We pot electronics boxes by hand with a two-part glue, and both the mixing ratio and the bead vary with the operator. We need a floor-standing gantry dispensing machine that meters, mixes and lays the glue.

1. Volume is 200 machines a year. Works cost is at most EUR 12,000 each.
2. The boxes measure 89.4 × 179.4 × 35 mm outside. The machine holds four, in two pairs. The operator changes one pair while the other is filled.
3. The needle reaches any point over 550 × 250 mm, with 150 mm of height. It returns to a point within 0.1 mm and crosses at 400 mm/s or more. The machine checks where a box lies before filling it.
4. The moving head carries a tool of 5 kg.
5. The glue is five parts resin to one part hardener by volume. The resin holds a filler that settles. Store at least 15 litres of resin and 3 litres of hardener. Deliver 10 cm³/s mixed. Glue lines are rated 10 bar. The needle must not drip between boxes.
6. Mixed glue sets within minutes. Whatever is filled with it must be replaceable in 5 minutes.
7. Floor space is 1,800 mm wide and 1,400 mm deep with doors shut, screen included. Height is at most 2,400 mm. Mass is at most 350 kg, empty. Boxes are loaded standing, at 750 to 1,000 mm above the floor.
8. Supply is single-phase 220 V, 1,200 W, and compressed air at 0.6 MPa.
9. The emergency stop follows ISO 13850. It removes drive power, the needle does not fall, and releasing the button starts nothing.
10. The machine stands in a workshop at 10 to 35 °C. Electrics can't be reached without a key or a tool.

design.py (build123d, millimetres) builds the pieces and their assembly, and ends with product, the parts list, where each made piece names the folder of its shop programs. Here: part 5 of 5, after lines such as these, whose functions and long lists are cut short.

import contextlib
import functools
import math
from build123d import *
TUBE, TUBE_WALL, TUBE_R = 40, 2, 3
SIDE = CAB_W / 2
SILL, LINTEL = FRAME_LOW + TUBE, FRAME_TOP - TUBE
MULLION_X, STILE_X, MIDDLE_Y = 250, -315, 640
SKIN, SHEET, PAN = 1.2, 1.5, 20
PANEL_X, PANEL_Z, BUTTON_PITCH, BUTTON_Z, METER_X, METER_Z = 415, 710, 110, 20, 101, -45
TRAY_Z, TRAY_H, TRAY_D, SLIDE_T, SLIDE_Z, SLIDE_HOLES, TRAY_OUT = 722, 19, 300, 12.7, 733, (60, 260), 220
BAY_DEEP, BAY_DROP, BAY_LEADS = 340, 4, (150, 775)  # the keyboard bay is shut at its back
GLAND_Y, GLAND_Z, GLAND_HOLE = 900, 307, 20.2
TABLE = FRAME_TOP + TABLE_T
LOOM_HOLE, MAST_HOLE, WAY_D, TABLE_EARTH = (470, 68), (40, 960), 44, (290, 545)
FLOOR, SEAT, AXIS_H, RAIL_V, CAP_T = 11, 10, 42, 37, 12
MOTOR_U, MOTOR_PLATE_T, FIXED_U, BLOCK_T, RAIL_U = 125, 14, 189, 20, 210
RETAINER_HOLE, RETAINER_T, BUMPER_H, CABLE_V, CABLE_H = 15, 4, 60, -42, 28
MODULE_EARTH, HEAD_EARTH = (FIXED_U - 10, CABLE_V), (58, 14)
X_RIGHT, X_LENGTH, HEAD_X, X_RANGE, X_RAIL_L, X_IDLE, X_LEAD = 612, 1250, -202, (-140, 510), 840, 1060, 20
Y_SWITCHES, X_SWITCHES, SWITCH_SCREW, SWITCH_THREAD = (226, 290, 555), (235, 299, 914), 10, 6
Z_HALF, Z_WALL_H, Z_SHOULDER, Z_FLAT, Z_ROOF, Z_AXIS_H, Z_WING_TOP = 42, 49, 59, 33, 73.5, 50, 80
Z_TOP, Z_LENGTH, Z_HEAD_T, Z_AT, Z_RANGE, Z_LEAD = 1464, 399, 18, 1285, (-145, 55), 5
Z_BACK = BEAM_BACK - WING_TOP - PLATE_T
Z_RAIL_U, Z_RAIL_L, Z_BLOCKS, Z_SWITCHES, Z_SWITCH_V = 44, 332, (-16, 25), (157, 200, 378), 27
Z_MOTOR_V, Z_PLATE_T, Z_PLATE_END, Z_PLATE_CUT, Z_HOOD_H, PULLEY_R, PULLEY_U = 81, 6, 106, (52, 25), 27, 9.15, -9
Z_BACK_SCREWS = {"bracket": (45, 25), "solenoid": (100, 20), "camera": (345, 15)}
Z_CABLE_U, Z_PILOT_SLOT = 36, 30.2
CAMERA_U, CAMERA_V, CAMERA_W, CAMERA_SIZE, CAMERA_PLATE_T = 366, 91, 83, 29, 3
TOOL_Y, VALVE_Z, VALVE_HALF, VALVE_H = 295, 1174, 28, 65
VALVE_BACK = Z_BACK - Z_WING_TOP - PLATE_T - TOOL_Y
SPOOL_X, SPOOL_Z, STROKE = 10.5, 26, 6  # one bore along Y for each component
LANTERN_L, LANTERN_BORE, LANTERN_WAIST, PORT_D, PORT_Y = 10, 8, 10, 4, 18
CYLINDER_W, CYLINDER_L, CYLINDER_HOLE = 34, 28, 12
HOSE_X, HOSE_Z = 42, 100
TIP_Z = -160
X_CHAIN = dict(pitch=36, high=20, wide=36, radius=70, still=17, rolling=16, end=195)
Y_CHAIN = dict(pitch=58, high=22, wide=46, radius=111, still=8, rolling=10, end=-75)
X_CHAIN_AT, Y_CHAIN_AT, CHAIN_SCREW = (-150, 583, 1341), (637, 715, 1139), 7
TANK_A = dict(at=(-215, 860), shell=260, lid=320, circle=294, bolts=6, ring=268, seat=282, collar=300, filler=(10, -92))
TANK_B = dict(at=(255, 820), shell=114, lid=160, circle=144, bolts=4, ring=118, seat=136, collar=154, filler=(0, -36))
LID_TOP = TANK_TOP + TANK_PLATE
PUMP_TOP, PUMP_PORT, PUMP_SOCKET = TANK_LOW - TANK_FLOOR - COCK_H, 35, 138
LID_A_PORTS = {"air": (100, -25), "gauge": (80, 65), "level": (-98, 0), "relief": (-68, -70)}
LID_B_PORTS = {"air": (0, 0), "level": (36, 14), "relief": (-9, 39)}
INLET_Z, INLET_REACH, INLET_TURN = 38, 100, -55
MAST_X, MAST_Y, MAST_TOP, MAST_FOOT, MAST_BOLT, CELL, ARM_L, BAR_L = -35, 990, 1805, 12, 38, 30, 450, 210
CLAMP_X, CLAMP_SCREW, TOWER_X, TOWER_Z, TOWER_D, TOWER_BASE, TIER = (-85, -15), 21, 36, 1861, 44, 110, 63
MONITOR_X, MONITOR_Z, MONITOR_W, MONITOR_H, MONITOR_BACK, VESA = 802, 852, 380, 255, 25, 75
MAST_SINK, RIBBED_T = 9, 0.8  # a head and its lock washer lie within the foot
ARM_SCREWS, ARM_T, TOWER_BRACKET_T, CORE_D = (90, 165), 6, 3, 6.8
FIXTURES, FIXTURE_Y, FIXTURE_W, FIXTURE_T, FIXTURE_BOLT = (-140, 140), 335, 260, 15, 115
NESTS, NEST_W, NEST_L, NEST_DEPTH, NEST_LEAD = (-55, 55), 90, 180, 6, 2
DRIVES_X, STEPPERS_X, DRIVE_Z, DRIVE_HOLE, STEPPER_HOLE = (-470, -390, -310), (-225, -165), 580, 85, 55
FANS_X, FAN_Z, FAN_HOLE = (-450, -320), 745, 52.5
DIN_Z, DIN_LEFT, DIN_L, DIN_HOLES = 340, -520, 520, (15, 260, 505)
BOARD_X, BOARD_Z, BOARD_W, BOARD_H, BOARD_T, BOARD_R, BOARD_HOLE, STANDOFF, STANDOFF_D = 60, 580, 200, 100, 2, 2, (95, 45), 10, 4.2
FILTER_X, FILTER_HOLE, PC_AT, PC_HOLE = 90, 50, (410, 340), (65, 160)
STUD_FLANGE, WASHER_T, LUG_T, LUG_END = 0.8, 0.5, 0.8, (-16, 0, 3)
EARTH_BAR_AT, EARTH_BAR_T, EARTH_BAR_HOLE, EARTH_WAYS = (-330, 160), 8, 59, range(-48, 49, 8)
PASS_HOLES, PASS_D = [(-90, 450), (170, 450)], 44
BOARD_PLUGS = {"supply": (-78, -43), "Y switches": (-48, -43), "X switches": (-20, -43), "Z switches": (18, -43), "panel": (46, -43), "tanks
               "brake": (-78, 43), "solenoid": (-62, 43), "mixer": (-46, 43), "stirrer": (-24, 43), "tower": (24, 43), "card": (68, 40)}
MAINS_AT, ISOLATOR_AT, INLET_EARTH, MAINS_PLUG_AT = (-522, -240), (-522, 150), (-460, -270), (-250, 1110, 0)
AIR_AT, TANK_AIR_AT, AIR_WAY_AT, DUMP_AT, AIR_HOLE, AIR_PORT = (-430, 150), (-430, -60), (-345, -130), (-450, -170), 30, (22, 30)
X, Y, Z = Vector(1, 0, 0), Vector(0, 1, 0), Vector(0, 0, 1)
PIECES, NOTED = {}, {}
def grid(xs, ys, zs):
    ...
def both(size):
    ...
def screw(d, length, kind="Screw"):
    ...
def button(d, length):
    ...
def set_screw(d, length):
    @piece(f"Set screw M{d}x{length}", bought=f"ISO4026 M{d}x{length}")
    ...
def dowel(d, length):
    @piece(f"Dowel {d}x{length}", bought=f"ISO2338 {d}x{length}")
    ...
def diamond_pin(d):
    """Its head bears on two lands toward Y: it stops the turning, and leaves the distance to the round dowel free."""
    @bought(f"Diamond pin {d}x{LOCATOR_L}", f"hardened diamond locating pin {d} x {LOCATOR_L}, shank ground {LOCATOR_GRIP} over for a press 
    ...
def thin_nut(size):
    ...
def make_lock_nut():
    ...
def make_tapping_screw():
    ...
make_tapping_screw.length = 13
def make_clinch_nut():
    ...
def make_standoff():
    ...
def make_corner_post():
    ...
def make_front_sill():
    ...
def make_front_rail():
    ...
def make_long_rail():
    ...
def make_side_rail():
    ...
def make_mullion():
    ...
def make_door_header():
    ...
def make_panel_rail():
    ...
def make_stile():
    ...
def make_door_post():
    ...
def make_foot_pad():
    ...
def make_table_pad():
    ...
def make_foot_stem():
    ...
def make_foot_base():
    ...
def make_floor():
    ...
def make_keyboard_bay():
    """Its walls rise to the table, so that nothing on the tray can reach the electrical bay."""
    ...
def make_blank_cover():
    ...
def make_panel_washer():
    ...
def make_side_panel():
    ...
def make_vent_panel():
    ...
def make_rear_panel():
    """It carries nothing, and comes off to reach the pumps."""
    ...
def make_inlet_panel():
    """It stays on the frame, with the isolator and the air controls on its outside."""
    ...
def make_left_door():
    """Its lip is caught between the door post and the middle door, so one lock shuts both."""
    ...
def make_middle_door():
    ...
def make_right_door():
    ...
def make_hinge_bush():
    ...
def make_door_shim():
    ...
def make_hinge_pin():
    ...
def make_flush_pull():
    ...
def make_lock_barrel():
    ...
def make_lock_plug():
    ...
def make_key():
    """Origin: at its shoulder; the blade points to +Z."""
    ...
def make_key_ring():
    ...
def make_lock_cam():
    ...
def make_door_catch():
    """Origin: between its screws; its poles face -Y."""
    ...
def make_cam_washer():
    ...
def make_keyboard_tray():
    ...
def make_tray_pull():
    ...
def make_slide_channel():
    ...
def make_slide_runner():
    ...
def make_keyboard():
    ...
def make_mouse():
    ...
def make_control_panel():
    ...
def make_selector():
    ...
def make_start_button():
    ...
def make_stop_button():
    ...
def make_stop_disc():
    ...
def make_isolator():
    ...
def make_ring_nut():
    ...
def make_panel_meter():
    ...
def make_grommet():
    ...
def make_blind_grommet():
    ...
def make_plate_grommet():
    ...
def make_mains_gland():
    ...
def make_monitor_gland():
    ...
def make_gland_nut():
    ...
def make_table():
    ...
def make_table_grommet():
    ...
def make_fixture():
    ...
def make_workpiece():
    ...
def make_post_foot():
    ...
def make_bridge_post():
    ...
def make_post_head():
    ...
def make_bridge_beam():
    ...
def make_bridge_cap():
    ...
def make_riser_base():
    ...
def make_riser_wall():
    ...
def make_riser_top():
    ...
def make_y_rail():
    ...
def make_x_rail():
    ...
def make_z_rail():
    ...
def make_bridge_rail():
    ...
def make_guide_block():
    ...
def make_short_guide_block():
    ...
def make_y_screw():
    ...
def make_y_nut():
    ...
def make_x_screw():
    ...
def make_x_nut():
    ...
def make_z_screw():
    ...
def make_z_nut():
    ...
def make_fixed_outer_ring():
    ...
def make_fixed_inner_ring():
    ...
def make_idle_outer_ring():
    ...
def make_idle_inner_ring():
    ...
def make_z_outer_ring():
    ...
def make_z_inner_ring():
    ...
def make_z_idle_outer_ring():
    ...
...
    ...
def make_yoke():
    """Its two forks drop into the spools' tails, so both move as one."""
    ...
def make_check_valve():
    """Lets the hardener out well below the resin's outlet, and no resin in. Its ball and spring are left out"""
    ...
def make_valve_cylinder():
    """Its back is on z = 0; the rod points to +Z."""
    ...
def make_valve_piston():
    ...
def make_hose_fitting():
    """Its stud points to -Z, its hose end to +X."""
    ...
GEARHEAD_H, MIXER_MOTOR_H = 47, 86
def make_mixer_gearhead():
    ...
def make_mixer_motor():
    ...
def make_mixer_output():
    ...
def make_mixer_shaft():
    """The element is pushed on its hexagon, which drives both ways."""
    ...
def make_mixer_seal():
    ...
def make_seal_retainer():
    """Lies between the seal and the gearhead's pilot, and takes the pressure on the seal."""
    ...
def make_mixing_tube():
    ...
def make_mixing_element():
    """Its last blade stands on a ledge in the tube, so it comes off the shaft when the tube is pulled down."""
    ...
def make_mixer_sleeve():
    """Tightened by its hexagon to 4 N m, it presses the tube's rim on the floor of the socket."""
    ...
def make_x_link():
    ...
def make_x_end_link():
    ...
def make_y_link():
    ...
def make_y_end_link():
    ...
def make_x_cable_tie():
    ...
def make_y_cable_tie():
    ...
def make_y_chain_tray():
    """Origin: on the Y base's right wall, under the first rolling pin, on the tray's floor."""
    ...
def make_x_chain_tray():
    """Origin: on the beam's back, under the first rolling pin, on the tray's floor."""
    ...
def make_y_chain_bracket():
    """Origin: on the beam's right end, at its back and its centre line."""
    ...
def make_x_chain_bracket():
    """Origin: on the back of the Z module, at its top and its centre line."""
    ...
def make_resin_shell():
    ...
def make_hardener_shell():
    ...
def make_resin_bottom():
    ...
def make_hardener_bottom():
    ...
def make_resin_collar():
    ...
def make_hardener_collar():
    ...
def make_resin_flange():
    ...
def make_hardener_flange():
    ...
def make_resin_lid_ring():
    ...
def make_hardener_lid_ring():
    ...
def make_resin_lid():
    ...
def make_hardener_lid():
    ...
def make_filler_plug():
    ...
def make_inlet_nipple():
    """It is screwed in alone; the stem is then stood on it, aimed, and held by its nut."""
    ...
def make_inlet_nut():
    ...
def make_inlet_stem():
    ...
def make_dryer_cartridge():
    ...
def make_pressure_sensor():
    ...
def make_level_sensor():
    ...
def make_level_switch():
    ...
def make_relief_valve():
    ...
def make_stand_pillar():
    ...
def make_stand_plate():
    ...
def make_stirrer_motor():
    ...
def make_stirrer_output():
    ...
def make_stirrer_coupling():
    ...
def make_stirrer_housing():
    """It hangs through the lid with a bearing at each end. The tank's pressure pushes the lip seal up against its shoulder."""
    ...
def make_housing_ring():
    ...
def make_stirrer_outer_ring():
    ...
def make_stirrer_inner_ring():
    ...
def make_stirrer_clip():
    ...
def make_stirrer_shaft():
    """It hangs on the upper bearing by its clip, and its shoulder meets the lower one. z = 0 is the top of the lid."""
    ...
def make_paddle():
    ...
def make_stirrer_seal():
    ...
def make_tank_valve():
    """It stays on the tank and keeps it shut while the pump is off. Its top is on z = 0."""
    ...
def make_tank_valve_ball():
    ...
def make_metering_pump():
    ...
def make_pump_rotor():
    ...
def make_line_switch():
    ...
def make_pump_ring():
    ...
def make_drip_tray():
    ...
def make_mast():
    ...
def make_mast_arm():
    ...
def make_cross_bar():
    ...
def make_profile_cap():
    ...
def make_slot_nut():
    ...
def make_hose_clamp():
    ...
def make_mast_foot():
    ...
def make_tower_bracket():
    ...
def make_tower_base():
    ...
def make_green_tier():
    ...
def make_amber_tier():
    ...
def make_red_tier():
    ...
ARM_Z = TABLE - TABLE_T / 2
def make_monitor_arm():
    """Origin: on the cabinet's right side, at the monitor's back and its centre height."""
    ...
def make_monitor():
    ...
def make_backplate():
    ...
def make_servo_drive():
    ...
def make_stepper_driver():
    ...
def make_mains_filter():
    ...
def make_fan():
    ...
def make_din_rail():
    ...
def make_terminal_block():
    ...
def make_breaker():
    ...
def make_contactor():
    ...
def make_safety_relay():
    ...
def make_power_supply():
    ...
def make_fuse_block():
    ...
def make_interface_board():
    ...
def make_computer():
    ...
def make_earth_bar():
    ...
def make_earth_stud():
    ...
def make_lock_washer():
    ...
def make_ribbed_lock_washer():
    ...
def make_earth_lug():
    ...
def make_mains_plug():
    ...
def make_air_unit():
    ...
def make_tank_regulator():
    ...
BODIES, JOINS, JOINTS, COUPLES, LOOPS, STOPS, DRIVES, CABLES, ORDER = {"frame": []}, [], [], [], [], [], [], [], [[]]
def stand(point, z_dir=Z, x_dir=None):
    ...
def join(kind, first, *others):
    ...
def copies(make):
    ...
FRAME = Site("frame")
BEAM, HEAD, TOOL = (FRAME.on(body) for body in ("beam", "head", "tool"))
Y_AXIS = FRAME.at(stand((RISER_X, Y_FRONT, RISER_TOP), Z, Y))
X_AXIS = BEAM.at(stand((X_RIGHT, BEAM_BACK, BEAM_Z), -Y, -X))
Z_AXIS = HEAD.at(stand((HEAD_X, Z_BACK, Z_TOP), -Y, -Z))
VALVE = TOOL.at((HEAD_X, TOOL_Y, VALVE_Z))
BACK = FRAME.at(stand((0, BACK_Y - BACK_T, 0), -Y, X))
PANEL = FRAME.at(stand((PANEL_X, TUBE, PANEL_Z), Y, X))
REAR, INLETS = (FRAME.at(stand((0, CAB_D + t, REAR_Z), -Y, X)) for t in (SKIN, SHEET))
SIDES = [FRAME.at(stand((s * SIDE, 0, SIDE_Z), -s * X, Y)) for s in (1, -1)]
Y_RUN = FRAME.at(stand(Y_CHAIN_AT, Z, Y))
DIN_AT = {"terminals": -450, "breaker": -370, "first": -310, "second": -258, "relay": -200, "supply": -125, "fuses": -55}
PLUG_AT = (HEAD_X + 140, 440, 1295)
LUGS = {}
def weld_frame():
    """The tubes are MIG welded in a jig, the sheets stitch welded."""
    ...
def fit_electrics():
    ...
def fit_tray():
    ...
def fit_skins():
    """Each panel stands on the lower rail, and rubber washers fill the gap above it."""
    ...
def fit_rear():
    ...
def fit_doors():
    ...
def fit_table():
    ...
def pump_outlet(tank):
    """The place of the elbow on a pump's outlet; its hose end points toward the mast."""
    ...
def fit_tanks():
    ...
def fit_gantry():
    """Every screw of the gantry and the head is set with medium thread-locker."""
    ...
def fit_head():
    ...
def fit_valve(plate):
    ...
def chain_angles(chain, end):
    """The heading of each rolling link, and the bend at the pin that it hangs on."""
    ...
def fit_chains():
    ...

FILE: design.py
def fit_mast():
    mast, cores = FRAME.at((MAST_X, MAST_Y, 0)), lambda z: grid(both(CELL / 2), both(CELL / 2), [z])
    front, level = CELL - ARM_L, MAST_TOP + CELL / 2
    with mast.aside("mast", Z, 100):
        mast.put(make_mast_foot, (0, 0, TABLE))
        mast.put(make_mast, stand((0, 0, TABLE + MAST_FOOT), X, Z))
        mast.locked_screws(screw(8, 20), cores(TABLE + MAST_SINK), Z)
    mast.screws(screw(6, 25), grid(both(MAST_BOLT), both(MAST_BOLT), [TABLE + MAST_FOOT]), -Z)
    mast.put(make_mast_arm, stand((0, front, level), Z, Y))
    mast.put(make_tower_bracket, (0, 0, MAST_TOP + CELL))
    mast.screws(screw(8, 50), cores(MAST_TOP + CELL + TOWER_BRACKET_T), -Z)
    bar = mast.put(make_cross_bar, (-BAR_L / 2, front - CELL / 2, level), come=-Y)
    mast.screws(screw(8, 35), grid(both(CELL / 2), [front - CELL + 9.5], [level]), Y)
    for x, out in zip(CLAMP_X, (-1, 1)):
        face = FRAME.at(stand((x, MAST_Y + front - CELL, level), -Y, out * X))
        face.put(make_slot_nut, (CLAMP_SCREW, 0, 0), come=X, travel=100)
        face.put(make_hose_clamp)
        face.screws(screw(5, 25), [(CLAMP_SCREW, 0, 17)], -Z)
    for s in (-1, 1):
        join("press", mast.put(make_profile_cap, stand((s * BAR_L / 2, front - CELL / 2, level), s * X, Y), come=s * X, travel=20), bar)
    tower = FRAME.at((TOWER_X, MAST_Y, TOWER_Z))
    tower.put(make_tower_base, travel=30)
    for k, make in enumerate((make_green_tier, make_amber_tier, make_red_tier)):
        tower.put(make, (0, 0, TOWER_BASE + k * TIER), along=True)
    tower.put(thin_nut("M16x1.5"), (0, 0, -11), come=-Z, travel=20)
    FRAME.put(make_monitor_arm, (SIDE, MONITOR_BACK, MONITOR_Z), come=X)
    FRAME.screws(screw(6, 16), grid([SIDE + ARM_T], ARM_SCREWS, [ARM_Z]), -X)
    screen = FRAME.at((MONITOR_X, MONITOR_BACK, MONITOR_Z))
    screen.put(make_monitor, come=-Y)
    screen.screws(screw(4, 12), grid(both(VESA / 2), [ARM_T], both(VESA / 2)), -Y)


# ---------------------------------------------------------------- cables and hoses

LEAD, SIGNAL, AIR, EARTH, WRAP, HOSE = "black rubber", "#8c8e90 plastic", "#b9bcc0 plastic", "#7fae2b plastic", "#9aa0b4 plastic", "#6a6764 plastic"
UPPER_LANE, LOWER_LANE = PASS_HOLES[0][1], 230  # heights of the wiring lanes on the backplate
LOOM = [(*LOOM_HOLE, TABLE + 20), (500, 62, 940), (548, 68, 990), (591, 88, 1046), (624, 112, 1108), (Y_CHAIN_AT[0], 150, Y_CHAIN_AT[2])]
CROSSING = [(Y_CHAIN_AT[0] - 4, 552, 1361), (605, 540, 1357), (570, 556, 1352), (535, X_CHAIN_AT[1] - 3, X_CHAIN_AT[2] + 2)]


def cable(d, finish, *ways):
    CABLES.append({"d": d, "finish": finish, "through": [p for way in ways for p in way]})


def shifted(points, by):
    return [Vector(p) + by for p in points]


def board_plug(name):
    x, y = BOARD_PLUGS[name]
    return Vector(BACK.point((BOARD_X + x, BOARD_Z + y, STANDOFF + BOARD_T)))


def drive_plug(k, which):
    x, y = {"mains": (-16, 5), "stop": (-16, 35), "motor": (-16, -45), "encoder": (12, -48), "command": (12, 5)}[which]
    return Vector(BACK.point((DRIVES_X[k] + x, DRIVE_Z + y, 150)))


def computer_port(k):
    return Vector(PC_AT[0] - 60 + 24 * (k % 6), PC_AT[1] + 190, 430 - 40 * (k // 6))


def air_port(unit, side):
    """On the inlet panel: the left (-1) or right (1) port of an air unit."""
    return Vector(unit[0] + side * AIR_PORT[0], unit[1], -AIR_PORT[1])


def din_terminal(name, side, dx=0):
    """On the backplate: a terminal on the upper (1) or lower (-1) side of a device on the rail."""
    return Vector(DIN_AT[name] + dx, DIN_Z + side * {"terminals": 35, "breaker": 41, "first": 39, "second": 39, "relay": 50, "supply": 62.5, "fuses": 37}[name], 22)


def through_chain(guides, chain, slot):
    """A cable keeps its place in the chain's section, two layers deep."""
    across = (slot // 2 - (2.5 if chain is Y_CHAIN else 1.5)) * 5.5
    return [link.via((chain["pitch"] / 2, across, 5.6 * (slot % 2) - 2.2), X) for link in guides]


def module_leads(site, motor_length, switches):
    """The ways from the cable bush to the motor's two sockets, the switches and the earth lug."""
    entry = lambda v, w: [(-14, CABLE_V + v, CABLE_H + w), (14, CABLE_V + v, CABLE_H + w)]
    for near, far in ((switches[0] + 17, switches[1] - 6), (switches[1] + 17, switches[2] - 17)):
        cable(2.5, LEAD, site.run((near, 0, FLOOR + 2), (far, 0, FLOOR + 2)))
    return (site.drape(*entry(-3, 2), (40, -49, 36), (66, -48, AXIS_H), (MOTOR_U - 45, -38, AXIS_H)),
            site.drape(*entry(3, 2), (MOTOR_U + 8 - motor_length, -37, AXIS_H - 6)),
            site.drape(*entry(2, -4), (55, -51, 24), (105, -51, 33), (155, -48, 35), (190, -34, 35), (208, -26, 29), (216, -14, 17), (switches[0] + 10, -4, 13)),
            site.drape(*entry(-2, -4), (55, -54, 21), (105, -54, 29), (136, -53, 29), (150, -46, 18), Vector(*MODULE_EARTH, FLOOR) + LUG_END))

def lay_machine_cables(y_guides, x_guides):
    def up_to_table(k, *start):
        """From the electrical bay to the hole in the table, in the loom's k-th place."""
        spread = Vector(k % 4 - 1.5, k // 4 - k % 4, 1.5 - k // 4) * 3.4
        p, lane = Vector(start[-1]), shifted([(LOOM_HOLE[0], 420, 670), (*LOOM_HOLE, 670), (*LOOM_HOLE, TABLE)], spread)
        return FRAME.run(*start, (p.X, lane[0].Y, p.Z), (p.X, lane[0].Y, lane[0].Z), *lane), spread

    def to_beam(k, *start):
        way, spread = up_to_table(k, *start)
        return way + FRAME.drape(*shifted(LOOM, spread * 0.7)) + through_chain(y_guides, Y_CHAIN, k), spread

    def to_head(k, *start):
        way, spread = to_beam(k, *start)
        return way + BEAM.drape(*shifted(CROSSING, spread * 0.6)) + through_chain(x_guides, X_CHAIN, k)

    cable(26, WRAP, FRAME.drape((*LOOM_HOLE, TABLE), *LOOM, (Y_CHAIN_AT[0], 176, Y_CHAIN_AT[2])))  # spiral wrap
    cable(20, WRAP, BEAM.drape(*CROSSING, (516, *X_CHAIN_AT[1:])))  # spiral wrap
    earth = lambda k: Vector(BACK.point((DIN_AT["terminals"] - 29 + 6.5 * k, DIN_Z + 27, 32)))
    sources = lambda k, name: [(5, SIGNAL, drive_plug(k, "motor")), (5, SIGNAL, drive_plug(k, "encoder")), (3, SIGNAL, board_plug(name)), (3, EARTH, earth(k))]
    for k, ((d, finish, start), inside) in enumerate(zip(sources(0, "Y switches"), module_leads(Y_AXIS, Y_MOTOR_L, Y_SWITCHES)), 12):
        way, spread = up_to_table(k, start)
        cable(d, finish, way, FRAME.drape(*shifted([*LOOM[:3], (578, 56, 1050), (566, 44, 1105)], spread * 0.7)), inside)
    for k, ((d, finish, start), inside) in enumerate(zip(sources(1, "X switches"), module_leads(X_AXIS, X_MOTOR_L, X_SWITCHES)), 8):
        way, spread = to_beam(k, start)
        cable(d, finish, way, BEAM.drape(*shifted([(642, 566, 1357), (654, 542, 1334)], spread * 0.6)), inside)

    head = HEAD.at((HEAD_X, 0, 0))
    out_of_chain = lambda k: [(-70, 577 + 6 * (k // 2), 1481 - 5 * (k % 2)), (20, 572 + 3 * k, 1474)]
    plug = Vector(PLUG_AT) - HEAD_X * X
    for k, which, end in ((0, "motor", (Z_MOTOR_V + 30, Z_TOP - 28)), (1, "encoder", (Z_MOTOR_V + 28, Z_TOP - 64))):
        pin, loop = plug + (5 - 10 * k) * X, Vector(42, 30, 0)  # each hangs in a half circle under the plug
        mouth = pin - 12 * Z
        cable(4.6, LEAD, to_head(k, drive_plug(2, which)), head.drape(*out_of_chain(k), (120, 520, 1420), (176 - 8 * k, 476, 1340)),
              [head.via(mouth + loop, -Z), head.via(mouth + loop / 2 - loop.length / 2 * Z, -loop)],
              head.run(mouth, pin + 54 * Z), head.drape((pin.X - 8, 425, end[1] - 18), (end[0], Z_BACK - Z_AXIS_H, end[1])))
    cable(3, LEAD, to_head(2, board_plug("Z switches")), head.drape(*out_of_chain(2), (75, 520, 1445), (68, 462, 1429)),
          Z_AXIS.run((Z_CABLE_U, Z_HALF + 14, 20), (Z_CABLE_U, Z_SWITCH_V + 2, 20), (Z_SWITCHES[0] - 6, Z_SWITCH_V + 2, FLOOR + 3), radius=9))
    cable(2.5, LEAD, Z_AXIS.run((Z_SWITCHES[0] + 17, Z_SWITCH_V, FLOOR + 2), (Z_SWITCHES[1] - 6, Z_SWITCH_V, FLOOR + 2)))
    cable(2.5, LEAD, Z_AXIS.drape((Z_SWITCHES[1] + 17, Z_SWITCH_V + 2, FLOOR + 2), (230, 31, FLOOR + 2), (340, 31, FLOOR + 2), (Z_SWITCHES[2] - 17, Z_SWITCH_V + 2, FLOOR + 2)))
    cable(3, EARTH, to_head(7, earth(2)), head.drape(*out_of_chain(7), (92, 540, 1456), (104, 480, 1452)), LUGS["Z"].drape((-30, 0, 6), LUG_END))
    level = Z_TOP - Z_BACK_SCREWS["solenoid"][0]
    cable(3, LEAD, to_head(3, board_plug("solenoid")), head.drape(*out_of_chain(3), (85, 530, 1420), (85, 488, level + 6), (62, Z_BACK + 10, level)))
    outlet, way, hole = (*(Vector(INLETS.point(p)) for p in (air_port(AIR_AT, 1), (AIR_WAY_AT[0] + 4, AIR_WAY_AT[1], 0))), PASS_HOLES[0][0] - 8)
    cable(4, AIR, to_head(4, outlet, (way.X, outlet.Y, outlet.Z), (way.X, outlet.Y, way.Z), (way.X, 690, way.Z), (hole, 690, way.Z), (hole, 690, UPPER_LANE - 6), (hole, 560, UPPER_LANE - 6)),
          head.drape(*out_of_chain(4), (45, 555, 1420), (5, 520, level + 4), (0, Z_BACK + 18, level)))
    cable(4, SIGNAL, to_head(5, computer_port(0), computer_port(0) + 45 * Y, computer_port(0) + (0, 45, 110)),
          head.drape(*out_of_chain(5), (95, 505, 1400), (100, 462, 1335), (96, 425, 1240), (CAMERA_V, Z_BACK - CAMERA_W, 1155), (CAMERA_V, Z_BACK - CAMERA_W, Z_TOP - CAMERA_U + 20)))
    motor_back = (0, 24.5, VALVE_H + GEARHEAD_H + MIXER_MOTOR_H - 7)
    cable(5, AIR, to_head(6, board_plug("mixer")), head.drape((-78, 580, 1479), (-62, 545, 1478), (-62, 450, 1480), (-62, 385, 1470), (-72, 352, 1425)),
          VALVE.drape((-64, 56, 205), (-42, 58, 186), (-12, 50, motor_back[2]), motor_back))
    for k in (0, 1):
        port = Vector(0, VALVE_BACK - CYLINDER_L + 8 + 16 * k, SPOOL_Z - CYLINDER_W / 2)
        cable(4, AIR, head.drape((10 - 20 * k, Z_BACK + 18, level - 7), (25, 505 + 6 * k, level - 14), (90, 494 + 6 * k, 1345), (118 + 6 * k, 462, 1320), (108 + 5 * k, 425, 1200), (112 + 5 * k, 372, 1140)),
              VALVE.drape((122 + 5 * k, 52, -72), (97, 48 + 6 * k, -100), (60, 50 + 8 * k, -88), port + (10, 0, -50), port - 20 * Z, port))
    cable(4, LEAD, FRAME.run(board_plug("brake"), board_plug("brake") - 175 * Y, (DRIVES_X[2] - 16, 432, BOARD_Z + 43), drive_plug(2, "motor") + (0, -36, 12), drive_plug(2, "motor") + 12 * Z))


def lay_tank_lines():
    def up_the_mast(k):
        foot = Vector(*MAST_HOLE, 0) + ((-10, 8), (2, 12), (12, 4))[k]
        behind = Vector(MAST_X - 26 + 12 * k, MAST_Y + CELL + 12, 0)
        return [foot + 800 * Z, foot + 890 * Z, (15 + 6 * k, 1032, 990), behind + 1120 * Z, behind + 1450 * Z, behind + 1790 * Z]

    # From clamp to valve each hose is 1000 long; the furthest corner of the work is 870 from the clamp.
    clamp_y, level = MAST_Y - ARM_L - 12, MAST_TOP + CELL / 2
    for k, (tank, x) in enumerate(zip((TANK_A, TANK_B), CLAMP_X)):
        pump, side = Vector(*tank["at"], PUMP_TOP), 2 * k - 1
        outlet, rise = FRAME.at(pump_outlet(tank)).via((HOSE_Z - SPOOL_Z, 0, HOSE_X - VALVE_HALF), X), up_the_mast(k)
        ends = [[(-32, -30, 219), (-HOSE_X, PORT_Y - 3, 154)], [(35, -65, 236), (60, 5, 200), (HOSE_X + 2, PORT_Y, 146)]][k]
        cable(10, HOSE, [outlet],
              FRAME.drape(rise[0] - (0, 24, 150), *rise, (-58 + 8 * k, 1015, 1925), (-54 + 6 * k, 900, 2020), (-48, 770, 2030), (x * 0.6 - 16, 610, 1950)),
              FRAME.run((x, clamp_y, level + 16), (x, clamp_y, level - 16)), [FRAME.via((-109 + 22 * k, 470, 1715), (-0.4, -1, -0.5))],
              HEAD.drape((-157 + 6 * k, 255, 1679 - 10 * k), (-188 + 10 * k, 105, 1598), (-210 + 12 * k, 65, 1495), (-218 + 12 * k, 135, 1431)),
              VALVE.drape(*ends, (side * HOSE_X, PORT_Y, HOSE_Z)))
        socket, switch = pump + (0, -30, -PUMP_SOCKET), pump + (-64, 24, -PUMP_PORT)
        driver, plug = Vector(BACK.point((STEPPERS_X[k], DRIVE_Z - 25, 80))), board_plug("tanks") + (4 * k - 4) * X
        hole, lane = PASS_HOLES[k][0], UPPER_LANE + 9
        cable(6, LEAD, FRAME.run(driver, driver - 40 * Y, (driver.X, 498, lane), (hole + 6, 498, lane), (hole + 6, 720, lane), (socket.X, 720, socket.Z), socket))
        cable(3, LEAD, FRAME.run(plug, (plug.X, 545, plug.Z), (plug.X, 545, lane), (hole - 3, 545, lane), (hole - 3, 735, lane), (switch.X - 20, 735, switch.Z), switch - 20 * X, switch))

    def from_bay(k, start, *rest):
        """From the backplate's front, through its right hole, to below the table's hole at the back of the machine."""
        hole, foot = Vector(PASS_HOLES[1][0] - 9 + 6 * (k % 3), 0, UPPER_LANE - 9 + 6 * (k // 3)), Vector(*MAST_HOLE, 0) + ((12, 4), (10, -8), (0, -12), (-10, -8), (15, -2))[k]
        return FRAME.run(start, *rest, (start.X, 455 - 8 * k, start.Z), (hole.X, 455 - 8 * k, hole.Z), (hole.X, 690, hole.Z), (foot.X, 690, 640), (foot.X, foot.Y, 640), foot + 780 * Z)

    cable(5, SIGNAL, from_bay(0, board_plug("tower")), FRAME.drape(*up_the_mast(2)[:-1], (MAST_X + 6, 1032, 1770), (MAST_X + 30, 1028, 1818), (TOWER_X - 8, 1000, 1826), (TOWER_X, MAST_Y, TOWER_Z - 16)))
    lid = FRAME.at((*TANK_A["at"], LID_TOP))
    over_table = lambda k: FRAME.drape((MAST_HOLE[0] + 20 - 10 * k, MAST_HOLE[1] - 10, 880), (MAST_HOLE[0] - 6 * k, 935, 960), (-30, 925, 1040 + 8 * k))
    cable(6, LEAD, from_bay(1, board_plug("stirrer")), over_table(1), lid.drape((128, 84, 85), (72, 100, 100), (14, 80, 128), (0, 38, 140)))
    level_meter, pressure_meter = (Vector(PANEL.point((x + 10, -METER_Z, 65))) for x in (METER_X, -METER_X))
    cable(4, LEAD, from_bay(2, level_meter), over_table(2), lid.drape((128, 84, 62), (60, 108, 62), (-40, 110, 70), (-92, 50, 90), (-98, 20, 92)))
    cable(4, LEAD, from_bay(3, pressure_meter), over_table(3), lid.drape((165, 92, 120), (132, 84, 158)))
    probe = Vector(*TANK_B["at"], LID_TOP + 28) + LID_B_PORTS["level"]
    cable(3, LEAD, from_bay(4, board_plug("tanks") + 4 * X), FRAME.drape((MAST_HOLE[0] + 16, MAST_HOLE[1] - 2, 880), (130, 945, 905), (280, 925, 985), probe + (4, 30, 22), probe + 14 * Z, probe))
    branch, feed, low, way = air_port(AIR_AT, 1) - 10 * Y, air_port(TANK_AIR_AT, -1), air_port(TANK_AIR_AT, 1), Vector(AIR_WAY_AT[0] - 3, AIR_WAY_AT[1], 0)
    between, dump = TANK_AIR_AT[1] + 88, Vector(*DUMP_AT, SHEET + 18)
    cable(6, AIR, INLETS.run(branch, branch + 40 * X, (branch.X + 40, between, feed.Z), (feed.X - 40, between, feed.Z), feed - 40 * X, feed))
    cable(6, AIR, INLETS.run(low, (way.X, low.Y, low.Z), (way.X, way.Y, low.Z), way + 62 * Z, (dump.X - 8, dump.Y, 62), dump - 8 * X))
    coil, fed, hole = Vector(INLETS.point((DUMP_AT[0] + 62, DUMP_AT[1], 12))), Vector(BACK.point(din_terminal("second", 1, 21))), PASS_HOLES[0][0] + 6
    cable(4, LEAD, FRAME.run(fed, (fed.X, fed.Y, UPPER_LANE - 7), (hole, fed.Y - 12, UPPER_LANE - 7), (hole, 705, UPPER_LANE - 7), (hole, 705, coil.Z),
                             (coil.X + 30, 705, coil.Z), coil + 30 * X, coil))
    tee = Vector(INLETS.point(dump + 7 * X))
    valve_b = Vector(*TANK_B["at"], LID_TOP + INLET_Z) - INLET_REACH * X
    cable(12, SIGNAL, FRAME.run(tee, (tee.X, 940, tee.Z), (MAST_HOLE[0], 940, tee.Z), (*MAST_HOLE, 700), (*MAST_HOLE, TABLE + 10), radius=45),
          FRAME.drape((52, 925, 950), (85, 860, 1008), valve_b - 28 * X, valve_b))
    reach = lambda r: Vector(*TANK_A["at"], LID_TOP + INLET_Z) + LID_A_PORTS["air"] + Vector(r, 0, 0).rotate(Axis.Z, INLET_TURN)
    cable(6, AIR, FRAME.drape(valve_b + (12, -10, 0), (130, 780, 1040), (50, 745, 1046), (-15, 722, 1036), reach(INLET_REACH + 22), reach(INLET_REACH)))


def lay_cabinet_wiring():
    top = lambda name, dx=0: din_terminal(name, 1, dx)
    bottom = lambda name, dx=0: din_terminal(name, -1, dx)

    def bridge(d, finish, a, b, lane):
        cable(d, finish, BACK.run(a, (a.X, lane, a.Z), (b.X, lane, b.Z), b))

    def to_front(d, finish, a, lane, target, clear=45):
        """From a terminal along a lane, then out in front of the devices to a plug that faces the doors."""
        p = Vector(BACK.point(a))
        cable(d, finish, FRAME.run(p, (p.X, p.Y, lane), (p.X, target.Y - clear, lane), (target.X, target.Y - clear, lane), target - clear * Y, target))

    gland, switch = Vector(INLETS.point((*MAINS_AT, 0))), Vector(INLETS.point((*ISOLATOR_AT, 48)))
    cable(8.5, LEAD, FRAME.drape(Vector(MAINS_PLUG_AT) + (-20, 0, 12), (-350, 1112, 10), (-490, 1125, 60), (gland.X, 1120, 190)),
          FRAME.run(gland + 40 * Y, gland - 42 * Y, switch + (0, 6, -9.5), radius=28))
    entry = Vector(BACK.point(top("breaker")))
    cable(8, LEAD, FRAME.run(switch, (switch.X, 572, switch.Z), (switch.X, 572, UPPER_LANE - 8), (entry.X, entry.Y, UPPER_LANE - 8), entry, radius=28))
    bridge(6, LEAD, bottom("breaker"), bottom("terminals", 30), LOWER_LANE + 25)
    bridge(6, LEAD, bottom("terminals", 18), bottom("supply", -15), LOWER_LANE + 8)
    bridge(6, LEAD, bottom("terminals", 6), Vector(FILTER_X + 18, DIN_Z - 42.5, 22), LOWER_LANE - 2)
    bridge(6, LEAD, Vector(FILTER_X - 18, DIN_Z + 42.5, 22), top("first", -14), UPPER_LANE - 34)
    bridge(6, LEAD, bottom("first", -14), bottom("second", -14), LOWER_LANE + 20)
    bridge(5, LEAD, bottom("supply", 12), bottom("fuses"), LOWER_LANE + 22)
    bridge(4, LEAD, top("fuses", -12), top("first", 14), UPPER_LANE - 41)
    bridge(4, LEAD, bottom("first", 14), bottom("second", 14), LOWER_LANE + 30)
    bridge(3, SIGNAL, top("fuses", 4), top("relay", 16), UPPER_LANE - 27)
    for k, name in enumerate(("first", "second")):
        bridge(4, SIGNAL, bottom("relay", 10 - 20 * k), bottom(name, 4), LOWER_LANE + 38 + 6 * k)  # coil and mirror contact
    to_front(5, SIGNAL, top("relay", -16), UPPER_LANE + 26, drive_plug(2, "stop") + 3 * X, 34)
    for k in (1, 2):
        a, b = drive_plug(k, "stop") - 3 * X, drive_plug(k - 1, "stop") + 3 * X
        cable(5, SIGNAL, FRAME.run(a, a - 32 * Y, b - 32 * Y, b))
    for k in range(3):
        to_front(6, LEAD, top("second", 8 * k - 18), UPPER_LANE - 22 + 8 * k, drive_plug(k, "mains"), 24)
        port, plug = computer_port(k + 1), drive_plug(k, "command")
        cable(6, SIGNAL, FRAME.run(port, port + 30 * Y, (port.X, port.Y + 30, 500 + 7 * k), (port.X, 440, 500 + 7 * k), (plug.X, 440, 500 + 7 * k), (plug.X, 440, plug.Z), plug))
    for k, x in enumerate(STEPPERS_X):
        to_front(4, LEAD, top("second", 9 + 6 * k), UPPER_LANE + 20 + 6 * k, Vector(BACK.point((x, DRIVE_Z - 14, 80))), 22)
        port, plug = computer_port(k + 4), Vector(BACK.point((x, DRIVE_Z + 28, 80)))
        cable(4, SIGNAL, FRAME.run(port, port + 30 * Y, (port.X, port.Y + 30, 530 + 6 * k), (port.X, 505, 530 + 6 * k), (plug.X, 505, 530 + 6 * k), (plug.X, 505, plug.Z), plug))
    for k, x in enumerate(FANS_X):
        cable(3, LEAD, BACK.run(top("fuses", 10 + 4 * k), (DIN_AT["fuses"] + 10 + 4 * k, 495, 22), (-120 + 4 * k, 495, 14), (-120 + 4 * k, 676, 14), (x + 35, 676, 14), (x + 35, FAN_Z - 60, 14)))
    to_front(4, LEAD, top("fuses", -4), UPPER_LANE + 34, board_plug("supply") - 5 * X, 60)
    to_front(4, LEAD, top("relay"), UPPER_LANE + 40, board_plug("supply") + 5 * X, 60)
    cable(6, SIGNAL, FRAME.run(board_plug("card"), board_plug("card") - 40 * Y, (290, 566, BOARD_Z + 40), (290, 566, computer_port(6).Z), (computer_port(6).X, 566, computer_port(6).Z), computer_port(6)))
    mains = Vector(BACK.point(bottom("terminals", -6)))
    cable(7, LEAD, FRAME.run(mains, (mains.X, mains.Y, 175), (mains.X, 556, 175), (PC_AT[0], 572, 175), (PC_AT[0], 572, 230), (PC_AT[0], PC_AT[1] + 190, 230)))
    relay = lambda dx: Vector(BACK.point((DIN_AT["relay"] + dx, DIN_Z + 42, 100)))
    for k, (x, z, deep, d, target) in enumerate(((-BUTTON_PITCH - 4, BUTTON_Z, 48, 3, board_plug("panel") - 5 * X), (0, BUTTON_Z, 48, 3, board_plug("panel") - 2 * X),
                                                 (BUTTON_PITCH, BUTTON_Z, 48, 5, relay(-4)), (4 - BUTTON_PITCH, BUTTON_Z, 48, 3, relay(11)),
                                                 (-METER_X, METER_Z, 65, 3, board_plug("panel") + 2 * X), (METER_X, METER_Z, 65, 3, board_plug("panel") + 5 * X))):
        p, lane = Vector(PANEL.point((x, -z, deep))), 385 - 6 * k
        cable(d, LEAD, FRAME.run(p, (p.X, 150, p.Z), (p.X, 150, 560), (p.X, lane, 560), (target.X, lane, 560), (target.X, lane, target.Z), target))
    tray = FRAME.on("tray")
    for k, (x, y) in enumerate(((60, 192.5), (130, 162.5))):
        port = computer_port(7 + k)
        way = Vector(BAY_LEADS[0] + 6 * k - 3, TUBE + BAY_DEEP, BAY_LEADS[1])
        slack = shifted([(0, 322, 745), (-150, 322, 722), (-200, 342, 720), (-150, 360, 724), (70, 340, 760)], 4 * k * Z)  # for the tray's travel
        cable(3, LEAD, tray.drape((x, y, TRAY_Z + 10), (x, y + 40, TRAY_Z + 16), (x - 8, TRAY_D - 8, TRAY_Z + 30)), FRAME.drape(*slack),
              FRAME.run(way - 18 * Y, way + 18 * Y), FRAME.drape(way + (50, 120, -35), (port.X - 40, 585, 600), (port.X, 580, port.Z + 30), port))
    bush, bead = Vector(SIDE, GLAND_Y, GLAND_Z), [(646, 742, 440), (643, 768, 416)]
    hanging = [[(880, 14, MONITOR_Z - 85), (878, 42, 690), (816, 100, 599), (732, 230, 593), (679, 380, 610), (658, 560, 562), *bead, (648, 862, 335)],
               [(700, 14, MONITOR_Z - 85), (660, 70, 715), (628, 300, 600), (630, 680, 410), (646, 872, 312)]]
    cable(16, LEAD, FRAME.run(*bead))  # ferrite on the video lead
    ends = [[(computer_port(11).X, 600, computer_port(11).Z), computer_port(11)], [(340, 600, 165), (mains.X - 12, 566, 165), (mains.X - 12, mains.Y, 200), mains - 12 * X]]
    for k in (0, 1):
        hole = bush + (7.2 * k - 3.6) * Y
        cable(6, LEAD, FRAME.drape(*hanging[k]), FRAME.run(hole + 24 * X, hole - 90 * X, *ends[k]))


def lay_earth_wires():
    lug = lambda name: Vector(LUGS[name].point(LUG_END))
    plate, panel, table, frame = map(lug, ("backplate", "inlet panel", "table", "frame"))
    first, second, third, fourth = (Vector(BACK.point(din_terminal("terminals", side, dx))) for side, dx in ((-1, -35), (-1, -28), (1, -35), (-1, -21)))
    gland, hole = Vector(INLETS.point((*MAINS_AT, 30))), PASS_HOLES[0][0] - 10
    cable(3, EARTH, FRAME.run(gland + 5 * X, (gland.X + 5, gland.Y, panel.Z), panel + (-30, -2, 0), panel))  # the cord's own earth core
    cable(4, EARTH, FRAME.run(third, (third.X, third.Y, UPPER_LANE + 4), (hole, third.Y, UPPER_LANE + 4), (hole, 703, UPPER_LANE + 4), (panel.X - 30, 703, panel.Z), panel + (-30, -2, 0), panel))
    cable(4, EARTH, FRAME.run(first, (first.X, first.Y, plate.Z), (plate.X - 60, first.Y, plate.Z), plate - 25 * X, plate))
    cable(4, EARTH, FRAME.run(second, (second.X, second.Y, 214), (100, second.Y, 214), (240, table.Y, 214), (240, table.Y, table.Z - 2), table))
    ways, low = [Vector(BACK.point((EARTH_BAR_AT[0] + x, EARTH_BAR_AT[1], EARTH_BAR_T))) for x in EARTH_WAYS], SILL + SHEET + 3
    cable(4, EARTH, FRAME.run(fourth, (fourth.X, fourth.Y, 188), (ways[0].X, fourth.Y - 12, 188), ways[0] - 26 * Y, ways[0]))

    def from_bar(k, x):
        """From the earth bar's k-th way down to the floor, and across to x."""
        lane = 582 - 4 * k
        return [ways[k], (ways[k].X, lane, ways[k].Z), (ways[k].X, lane, low), (x, lane, low)]

    cable(4, EARTH, FRAME.run(*from_bar(9, frame.X - 30), frame - 30 * X, frame))
    rear = lug("rear panel")
    cable(4, EARTH, FRAME.run(*from_bar(8, -548), (-548, 930, low)),
          FRAME.drape((-520, 975, 170), (-455, 880, 228), (-402, 885, 230), (-405, 990, 212), (-325, 1008, 205), rear + (-26, -8, 0), rear))  # round the drip tray, with slack to set the panel aside
    for k, x in enumerate(DRIVES_X):
        way, screw_at = ways[10 + k], Vector(BACK.point((x + 12, DRIVE_Z - 77.5, 110)))
        cable(4, EARTH, FRAME.run(way, (way.X, 484, way.Z), (way.X, 484, 462 + 6 * k), (screw_at.X, screw_at.Y, 462 + 6 * k), screw_at))
    for k, (name, x) in enumerate((("left vent panel", -553), ("left side panel", -545), ("right vent panel", 553), ("right side panel", 545)), 1):
        way, end = from_bar(k, x), lug(name)
        turn = end.Y - (40 if end.Y < MIDDLE_Y else 16)
        cable(4, EARTH, FRAME.run(*way, (x, way[-1][1], end.Z), (x, turn, end.Z), (end.X, turn, end.Z), end))
    for k, (name, x) in enumerate((("left door", -500), ("middle door", 170), ("right door", 520)), 5):
        cable(4, EARTH, FRAME.run(*from_bar(k, x), (x, 150, low)), [FRAME.via((x, 118, 180), Z), FRAME.via((x, 90, 222), -Y)], LUGS[name].drape((-60, 0, 55), (-58, 0, 18), (-34, 0, 4), LUG_END))


def lay_cables(y_guides, x_guides):
    lay_machine_cables(y_guides, x_guides)
    lay_tank_lines()
    lay_cabinet_wiring()
    lay_earth_wires()


def chain_bends(axis, chain, travel):
    """The joint values of a chain's links when its axis stands at travel; the first and the last link follow by themselves."""
    end = chain["end"] + (travel if axis == "Y" else -travel)
    drawn, now = chain_angles(chain, chain["end"])[1], chain_angles(chain, end)[1]
    return {f"{axis} link {k}": round(b - a, 2) for k, (a, b) in enumerate(zip(drawn, now), 1) if 1 < k < chain["rolling"]}


def dispensing_show():
    """The needle dips into each of the two boxes and fills it along its length at 5 to 1, crosses to the second station and returns."""
    first, second = (FIXTURES[0] + x - HEAD_X for x in NESTS)
    near, far = (FIXTURE_Y - TOOL_Y + s for s in both(65))
    steps, x0, y0, z0, spin, metered = [], 0, 0, 0, 0, 0
    bead = TABLE + FIXTURE_T - NEST_DEPTH + 4  # 2 above the floor of the box
    over, down, station = -95, bead - VALVE_Z - TIP_Z, FIXTURES[1] - HEAD_X
    fill = lambda x, a, b: [(x, a, over, 0, 0.4), (x, a, down, 0, 0.2), (x, a, down, STROKE, 0.1), (x, b, down, STROKE, 0.7), (x, b, down, 0, 0.1), (x, b, over, 0, 0.2)]
    for x, y, z, valve, seconds in (*fill(first, near, far), *fill(second, far, near), (second, near, 30, 0, 0.55), (station, -110, 30, 0, 0.6),
                                    (station + NESTS[1], near, over, 0, 0.55), (0, 0, 0, 0, 1)):
        count = max(1, math.ceil(abs(x - x0) / 20), math.ceil(abs(y - y0) / 20))
        for k in range(1, count + 1):
            at_x, at_y, at_z = (round(a + (b - a) * k / count, 2) for a, b in ((x0, x), (y0, y), (z0, z)))
            spin += seconds / count
            metered += seconds / count * bool(valve and y != y0)
            move = {"X": at_x, "Y": at_y, "Z": at_z, "valve": valve, "mixer": round(720 * spin), "stirrer": round(360 * spin),
                    "resin pump": round(900 * metered), "hardener pump": round(180 * metered)}
            steps.append({"move": {**move, **chain_bends("X", X_CHAIN, at_x), **chain_bends("Y", Y_CHAIN, at_y)}, "seconds": round(seconds / count, 3), "steady": True})
        x0, y0, z0 = x, y, z
    return steps

def parts_list():
    """Bought pieces state their threads; so do the two made pieces that screw together."""
    listed = lambda make: make.threads and ("bought" in make.entry or make in (make_valve_body, make_mixer_sleeve))
    return {name: {**make.entry, **({"threads": make.threads} if listed(make) else {})} for name, make in PIECES.items() if make.places}


if __name__ == "__main__":
    weld_frame()
    fit_skins()
    fit_doors()
    fit_electrics()
    fit_tray()
    fit_table()
    fit_tanks()
    fit_gantry()
    fit_valve(fit_head())
    chain_guides = fit_chains()
    fit_mast()
    fit_rear()
    lay_cables(*chain_guides)
    assembly = Compound(children=[
        *copies(make_lock_nut),  # Lock nut
        *copies(make_tapping_screw),  # Tapping screw
        *copies(make_clinch_nut),  # Clinch nut
        *copies(make_standoff),  # Standoff
        *copies(make_corner_post),  # Corner post
        *copies(make_front_sill),  # Front sill
        *copies(make_front_rail),  # Front rail
        *copies(make_long_rail),  # Long rail
        *copies(make_side_rail),  # Side rail
        *copies(make_mullion),  # Mullion
        *copies(make_door_header),  # Door header
        *copies(make_panel_rail),  # Panel rail
        *copies(make_stile),  # Stile
        *copies(make_door_post),  # Door post
        *copies(make_foot_pad),  # Foot pad
        *copies(make_table_pad),  # Table pad
        *copies(make_foot_stem),  # Foot stem
        *copies(make_foot_base),  # Foot base
        *copies(make_floor),  # Floor
        *copies(make_keyboard_bay),  # Keyboard bay
        *copies(make_blank_cover),  # Blank cover
        *copies(make_panel_washer),  # Panel washer
        *copies(make_side_panel),  # Side panel
        *copies(make_vent_panel),  # Vent panel
        *copies(make_rear_panel),  # Rear panel
        *copies(make_inlet_panel),  # Inlet panel
        *copies(make_left_door),  # Left door
        *copies(make_middle_door),  # Middle door
        *copies(make_right_door),  # Right door
        *copies(make_hinge_bush),  # Hinge bush
        *copies(make_door_shim),  # Door shim
        *copies(make_hinge_pin),  # Hinge pin
        *copies(make_flush_pull),  # Flush pull
        *copies(make_lock_barrel),  # Lock barrel
        *copies(make_lock_plug),  # Lock plug
        *copies(make_key),  # Key
        *copies(make_key_ring),  # Key ring
        *copies(make_lock_cam),  # Lock cam
        *copies(make_door_catch),  # Door catch
        *copies(make_cam_washer),  # Cam washer
        *copies(make_keyboard_tray),  # Keyboard tray
        *copies(make_tray_pull),  # Tray pull
        *copies(make_slide_channel),  # Slide channel
        *copies(make_slide_runner),  # Slide runner
        *copies(make_keyboard),  # Keyboard
        *copies(make_mouse),  # Mouse
        *copies(make_control_panel),  # Control panel
        *copies(make_selector),  # Selector
        *copies(make_start_button),  # Start button
        *copies(make_stop_button),  # Stop button
        *copies(make_stop_disc),  # Stop disc
        *copies(make_isolator),  # Isolator
        *copies(make_ring_nut),  # Ring nut
        *copies(make_panel_meter),  # Panel meter
        *copies(make_grommet),  # Grommet
        *copies(make_blind_grommet),  # Blind grommet
        *copies(make_plate_grommet),  # Plate grommet
        *copies(make_mains_gland),  # Mains gland
        *copies(make_monitor_gland),  # Monitor gland
        *copies(make_gland_nut),  # Gland nut
        *copies(make_table),  # Table
        *copies(make_table_grommet),  # Table grommet
        *copies(make_fixture),  # Fixture
        *copies(make_workpiece),  # Workpiece
        *copies(make_post_foot),  # Post foot
        *copies(make_bridge_post),  # Bridge post
        *copies(make_post_head),  # Post head
        *copies(make_bridge_beam),  # Bridge beam
        *copies(make_bridge_cap),  # Bridge cap
        *copies(make_riser_base),  # Riser base
        *copies(make_riser_wall),  # Riser wall
        *copies(make_riser_top),  # Riser top
        *copies(make_y_rail),  # Y rail
        *copies(make_x_rail),  # X rail
        *copies(make_z_rail),  # Z rail
        *copies(make_bridge_rail),  # Bridge rail
        *copies(make_guide_block),  # Guide block
        *copies(make_short_guide_block),  # Short guide block
        *copies(make_y_screw),  # Y screw
        *copies(make_y_nut),  # Y nut
        *copies(make_x_screw),  # X screw
        *copies(make_x_nut),  # X nut
        *copies(make_z_screw),  # Z screw
        *copies(make_z_nut),  # Z nut
        *copies(make_fixed_outer_ring),  # Fixed outer ring
        *copies(make_fixed_inner_ring),  # Fixed inner ring
        *copies(make_idle_outer_ring),  # Idle outer ring
        *copies(make_idle_inner_ring),  # Idle inner ring
        *copies(make_z_outer_ring),  # Z outer ring
        *copies(make_z_inner_ring),  # Z inner ring
        *copies(make_z_idle_outer_ring),  # Z idle outer ring
        *copies(make_z_idle_inner_ring),  # Z idle inner ring
        *copies(make_clip),  # Clip
        *copies(make_bearing_spacer),  # Bearing spacer
        *copies(make_z_spacer),  # Z spacer
        *copies(make_shaft_nut),  # Shaft nut
        *copies(make_z_shaft_nut),  # Z shaft nut
        *copies(make_coupling),  # Coupling
        *copies(make_bumper),  # Bumper
        *copies(make_long_bumper),  # Long bumper
        *copies(make_limit_switch),  # Limit switch
        *copies(make_cable_bush),  # Cable bush
        *copies(make_y_motor),  # Y motor
        *copies(make_y_rotor),  # Y rotor
        *copies(make_x_motor),  # X motor
        *copies(make_x_rotor),  # X rotor
        *copies(make_z_motor),  # Z motor
        *copies(make_z_brake_and_encoder),  # Z brake and encoder
        *copies(make_z_rotor),  # Z rotor
        *copies(make_screw_pulley),  # Screw pulley
        *copies(make_motor_pulley),  # Motor pulley
        *copies(make_belt),  # Belt
        *copies(make_y_base),  # Y base
        *copies(make_x_base),  # X base
        *copies(make_spine),  # Spine
        *copies(make_y_cover),  # Y cover
        *copies(make_x_cover),  # X cover
        *copies(make_motor_cap),  # Motor cap
        *copies(make_end_cap),  # End cap
        *copies(make_motor_plate),  # Motor plate
        *copies(make_fixed_block),  # Fixed block
        *copies(make_idle_block),  # Idle block
        *copies(make_bearing_retainer),  # Bearing retainer
        *copies(make_carriage),  # Carriage
        *copies(make_flag),  # Flag
        *copies(make_saddle),  # Saddle
        *copies(make_saddle_upright),  # Saddle upright
        *copies(make_bracket_upright),  # Bracket upright
        *copies(make_bracket_foot),  # Bracket foot
        *copies(make_head_plate),  # Head plate
        *copies(make_z_base),  # Z base
        *copies(make_z_cover),  # Z cover
        *copies(make_z_head_block),  # Z head block
        *copies(make_z_foot_block),  # Z foot block
        *copies(make_z_carriage),  # Z carriage
        *copies(make_z_flag),  # Z flag
        *copies(make_z_bearing_cap),  # Z bearing cap
        *copies(make_z_motor_plate),  # Z motor plate
        *copies(make_belt_hood),  # Belt hood
        *copies(make_tool_plate),  # Tool plate
        *copies(make_solenoid_valve),  # Solenoid valve
        *copies(make_tank_air_valve),  # Tank air valve
        *copies(make_camera_plate),  # Camera plate
        *copies(make_camera),  # Camera
        *copies(make_motor_plug),  # Motor plug
        *copies(make_valve_body),  # Valve body
        *copies(make_valve_frame),  # Valve frame
        *copies(make_spool),  # Spool
        *copies(make_spool_seal),  # Spool seal
        *copies(make_lantern),  # Lantern
        *copies(make_backup_ring),  # Backup ring
        *copies(make_yoke),  # Yoke
        *copies(make_check_valve),  # Check valve
        *copies(make_valve_cylinder),  # Valve cylinder
        *copies(make_valve_piston),  # Valve piston
        *copies(make_hose_fitting),  # Hose fitting
        *copies(make_mixer_gearhead),  # Mixer gearhead
        *copies(make_mixer_motor),  # Mixer motor
        *copies(make_mixer_output),  # Mixer output
        *copies(make_mixer_shaft),  # Mixer shaft
        *copies(make_mixer_seal),  # Mixer seal
        *copies(make_seal_retainer),  # Seal retainer
        *copies(make_mixing_tube),  # Mixing tube
        *copies(make_mixing_element),  # Mixing element
        *copies(make_mixer_sleeve),  # Mixer sleeve
        *copies(make_x_link),  # X link
        *copies(make_x_end_link),  # X end link
        *copies(make_y_link),  # Y link
        *copies(make_y_end_link),  # Y end link
        *copies(make_x_cable_tie),  # X cable tie
        *copies(make_y_cable_tie),  # Y cable tie
        *copies(make_y_chain_tray),  # Y chain tray
        *copies(make_x_chain_tray),  # X chain tray
        *copies(make_y_chain_bracket),  # Y chain bracket
        *copies(make_x_chain_bracket),  # X chain bracket
        *copies(make_resin_shell),  # Resin shell
        *copies(make_hardener_shell),  # Hardener shell
        *copies(make_resin_bottom),  # Resin bottom
        *copies(make_hardener_bottom),  # Hardener bottom
        *copies(make_resin_collar),  # Resin collar
        *copies(make_hardener_collar),  # Hardener collar
        *copies(make_resin_flange),  # Resin flange
        *copies(make_hardener_flange),  # Hardener flange
        *copies(make_resin_lid_ring),  # Resin lid ring
        *copies(make_hardener_lid_ring),  # Hardener lid ring
        *copies(make_resin_lid),  # Resin lid
        *copies(make_hardener_lid),  # Hardener lid
        *copies(make_filler_plug),  # Filler plug
        *copies(make_inlet_nipple),  # Inlet nipple
        *copies(make_inlet_nut),  # Inlet nut
        *copies(make_inlet_stem),  # Inlet stem
        *copies(make_dryer_cartridge),  # Dryer cartridge
        *copies(make_pressure_sensor),  # Pressure sensor
        *copies(make_level_sensor),  # Level sensor
        *copies(make_level_switch),  # Level switch
        *copies(make_relief_valve),  # Relief valve
        *copies(make_stand_pillar),  # Stand pillar
        *copies(make_stand_plate),  # Stand plate
        *copies(make_stirrer_motor),  # Stirrer motor
        *copies(make_stirrer_output),  # Stirrer output
        *copies(make_stirrer_coupling),  # Stirrer coupling
        *copies(make_stirrer_housing),  # Stirrer housing
        *copies(make_housing_ring),  # Housing ring
        *copies(make_stirrer_outer_ring),  # Stirrer outer ring
        *copies(make_stirrer_inner_ring),  # Stirrer inner ring
        *copies(make_stirrer_clip),  # Stirrer clip
        *copies(make_stirrer_shaft),  # Stirrer shaft
        *copies(make_paddle),  # Paddle
        *copies(make_stirrer_seal),  # Stirrer seal
        *copies(make_tank_valve),  # Tank valve
        *copies(make_tank_valve_ball),  # Tank valve ball
        *copies(make_metering_pump),  # Metering pump
        *copies(make_pump_rotor),  # Pump rotor
        *copies(make_line_switch),  # Line switch
        *copies(make_pump_ring),  # Pump ring
        *copies(make_drip_tray),  # Drip tray
        *copies(make_mast),  # Mast
        *copies(make_mast_arm),  # Mast arm
        *copies(make_cross_bar),  # Cross bar
        *copies(make_profile_cap),  # Profile cap
        *copies(make_slot_nut),  # Slot nut
        *copies(make_hose_clamp),  # Hose clamp
        *copies(make_mast_foot),  # Mast foot
        *copies(make_tower_bracket),  # Tower bracket
        *copies(make_tower_base),  # Tower base
        *copies(make_green_tier),  # Green tier
        *copies(make_amber_tier),  # Amber tier
        *copies(make_red_tier),  # Red tier
        *copies(make_monitor_arm),  # Monitor arm
        *copies(make_monitor),  # Monitor
        *copies(make_backplate),  # Backplate
        *copies(make_servo_drive),  # Servo drive
        *copies(make_stepper_driver),  # Stepper driver
        *copies(make_mains_filter),  # Mains filter
        *copies(make_fan),  # Fan
        *copies(make_din_rail),  # DIN rail
        *copies(make_terminal_block),  # Terminal block
        *copies(make_breaker),  # Breaker
        *copies(make_contactor),  # Contactor
        *copies(make_safety_relay),  # Safety relay
        *copies(make_power_supply),  # Power supply
        *copies(make_fuse_block),  # Fuse block
        *copies(make_interface_board),  # Interface board
        *copies(make_computer),  # Computer
        *copies(make_earth_bar),  # Earth bar
        *copies(make_earth_stud),  # Earth stud
        *copies(make_lock_washer),  # Lock washer
        *copies(make_ribbed_lock_washer),  # Ribbed lock washer
        *copies(make_earth_lug),  # Earth lug
        *copies(make_mains_plug),  # Mains plug
        *copies(make_air_unit),  # Air unit
        *copies(make_tank_regulator),  # Tank regulator
        *copies(thin_nut("M16")),  # Thin nut M16
        *copies(thin_nut("M16x1.5")),  # Thin nut M16x1.5
        *copies(screw(4, 8)),  # Screw M4x8
        *copies(button(4, 8)),  # Button screw M4x8
        *copies(screw(4, 12)),  # Screw M4x12
        *copies(screw(4, 30)),  # Screw M4x30
        *copies(button(3, 8)),  # Button screw M3x8
        *copies(button(4, 6)),  # Button screw M4x6
        *copies(screw(8, 16)),  # Screw M8x16
        *copies(screw(8, 25)),  # Screw M8x25
        *copies(dowel(8, 16)),  # Dowel 8x16
        *copies(diamond_pin(8)),  # Diamond pin 8x16
        *copies(screw(8, 20)),  # Screw M8x20
        *copies(dowel(5, 16)),  # Dowel 5x16
        *copies(diamond_pin(5)),  # Diamond pin 5x16
        *copies(screw(6, 22)),  # Screw M6x22
        *copies(screw(5, 16)),  # Screw M5x16
        *copies(screw(5, 20)),  # Screw M5x20
        *copies(screw(4, 10)),  # Screw M4x10
        *copies(screw(6, 16)),  # Screw M6x16
        *copies(screw(4, 16)),  # Screw M4x16
        *copies(button(3, 10)),  # Button screw M3x10
        *copies(screw(4, 25)),  # Screw M4x25
        *copies(screw(5, 22)),  # Screw M5x22
        *copies(dowel(4, 16)),  # Dowel 4x16
        *copies(diamond_pin(4)),  # Diamond pin 4x16
        *copies(screw(4, 20)),  # Screw M4x20
        *copies(button(4, 10)),  # Button screw M4x10
        *copies(screw(6, 25)),  # Screw M6x25
        *copies(set_screw(3, 5)),  # Set screw M3x5
        *copies(screw(5, 70)),  # Screw M5x70
        *copies(set_screw(4, 4)),  # Set screw M4x4
        *copies(screw(4, 55)),  # Screw M4x55
        *copies(screw(5, 25)),  # Screw M5x25
        *copies(button(4, 12)),  # Button screw M4x12
        *copies(screw(8, 50)),  # Screw M8x50
        *copies(screw(8, 35)),  # Screw M8x35
    ])

    product = {
        "name": "Gantry glue dispenser",
        "yearly": 200,
        "pieces": parts_list(),
        "bodies": BODIES,
        "joins": JOINS,
        "joints": JOINTS,
        "stops": STOPS,
        "loops": LOOPS,
        "couples": COUPLES,
        "drives": DRIVES,
        "beside": ["Mains plug-1"],
        "tools": [{"on": "Mixing tube-1", "at": VALVE.point((0, 0, TIP_Z)), "payload_kg": 5}],
        # Mains, 220 V 10 A: gland, isolator, breaker, terminals. From there the 24 V supply, computer and monitor,
        #   and through the filter and two poles of each contactor, in series, the three servo drives.
        # Earth: the cord's core to the inlet panel, and on to the terminals; from there to backplate, table, the three modules
        #   and the earth bar; from the bar to the servo drives, frame, panels and doors.
        # 24 V 10 A, by the fuse block: 5 A through the other poles of both contactors to the stepper drivers and the tank air valve;
        #   5 A to the interface board, which fuses its inputs and the panel meters at 1 A, its outputs at 3 A and the stirrer at 2 A time-lag;
        #   1 A to the safety relay; 1 A to the fans.
        # Y, X and Z motor: one servo drive each, by a power and an encoder cable; the Z power cable carries the brake's cores.
        # Z brake, valve solenoid, mixer motor, stirrer motor and tower: outputs of the interface board.
        # Pressure sensor and resin level sensor: one panel meter each.
        # Inputs of the interface board, which a ribbon ties to the motion card: six limit and three home switches, start button, selector,
        #   both level alarms, both line switches, and the state of the stop circuit.
        #   Each module's three switches share one cable, drawn from switch to switch
        # Stop button: both contacts to the safety relay. At once it starts the drives' quick stop and cuts the board's outputs, so the valve shuts
        #   and the Z brake falls in, and the card ends the cycle; 0.2 s later it opens safe torque off and both contactors, and the tank air is let out.
        #   Releasing the button starts nothing: the selector must be turned to reset, which works only through both contactors' mirror contacts,
        #   and then the start button pressed.
        # Pumps: stepper drivers. A line switch ends the cycle at 8 bar; the pump's bypass opens at 10.
        # Camera, keyboard and mouse: USB to the computer.
        # Air: from the air unit at 0.5 MPa to the valve's solenoid, and through the tank regulator at 0.05 MPa and the tank air valve to both lids.
        "cables": CABLES,
        "order": ORDER[0],
        "show": dispensing_show(),
        "spec": {"grams": 302000, "volts": 220, "watts": 1200,
                 "flows": [{"of": fluid, "bar": 10, "in": VALVE.point((x, PORT_Y, HOSE_Z - 3)), "out": VALVE.point((0, 0, TIP_Z + 8)),
                            "open": {"valve": STROKE}, "shut": {"valve": 0}, "bore": 1} for fluid, x in zip(("epoxy resin", "hardener"), both(HOSE_X))]},
    }
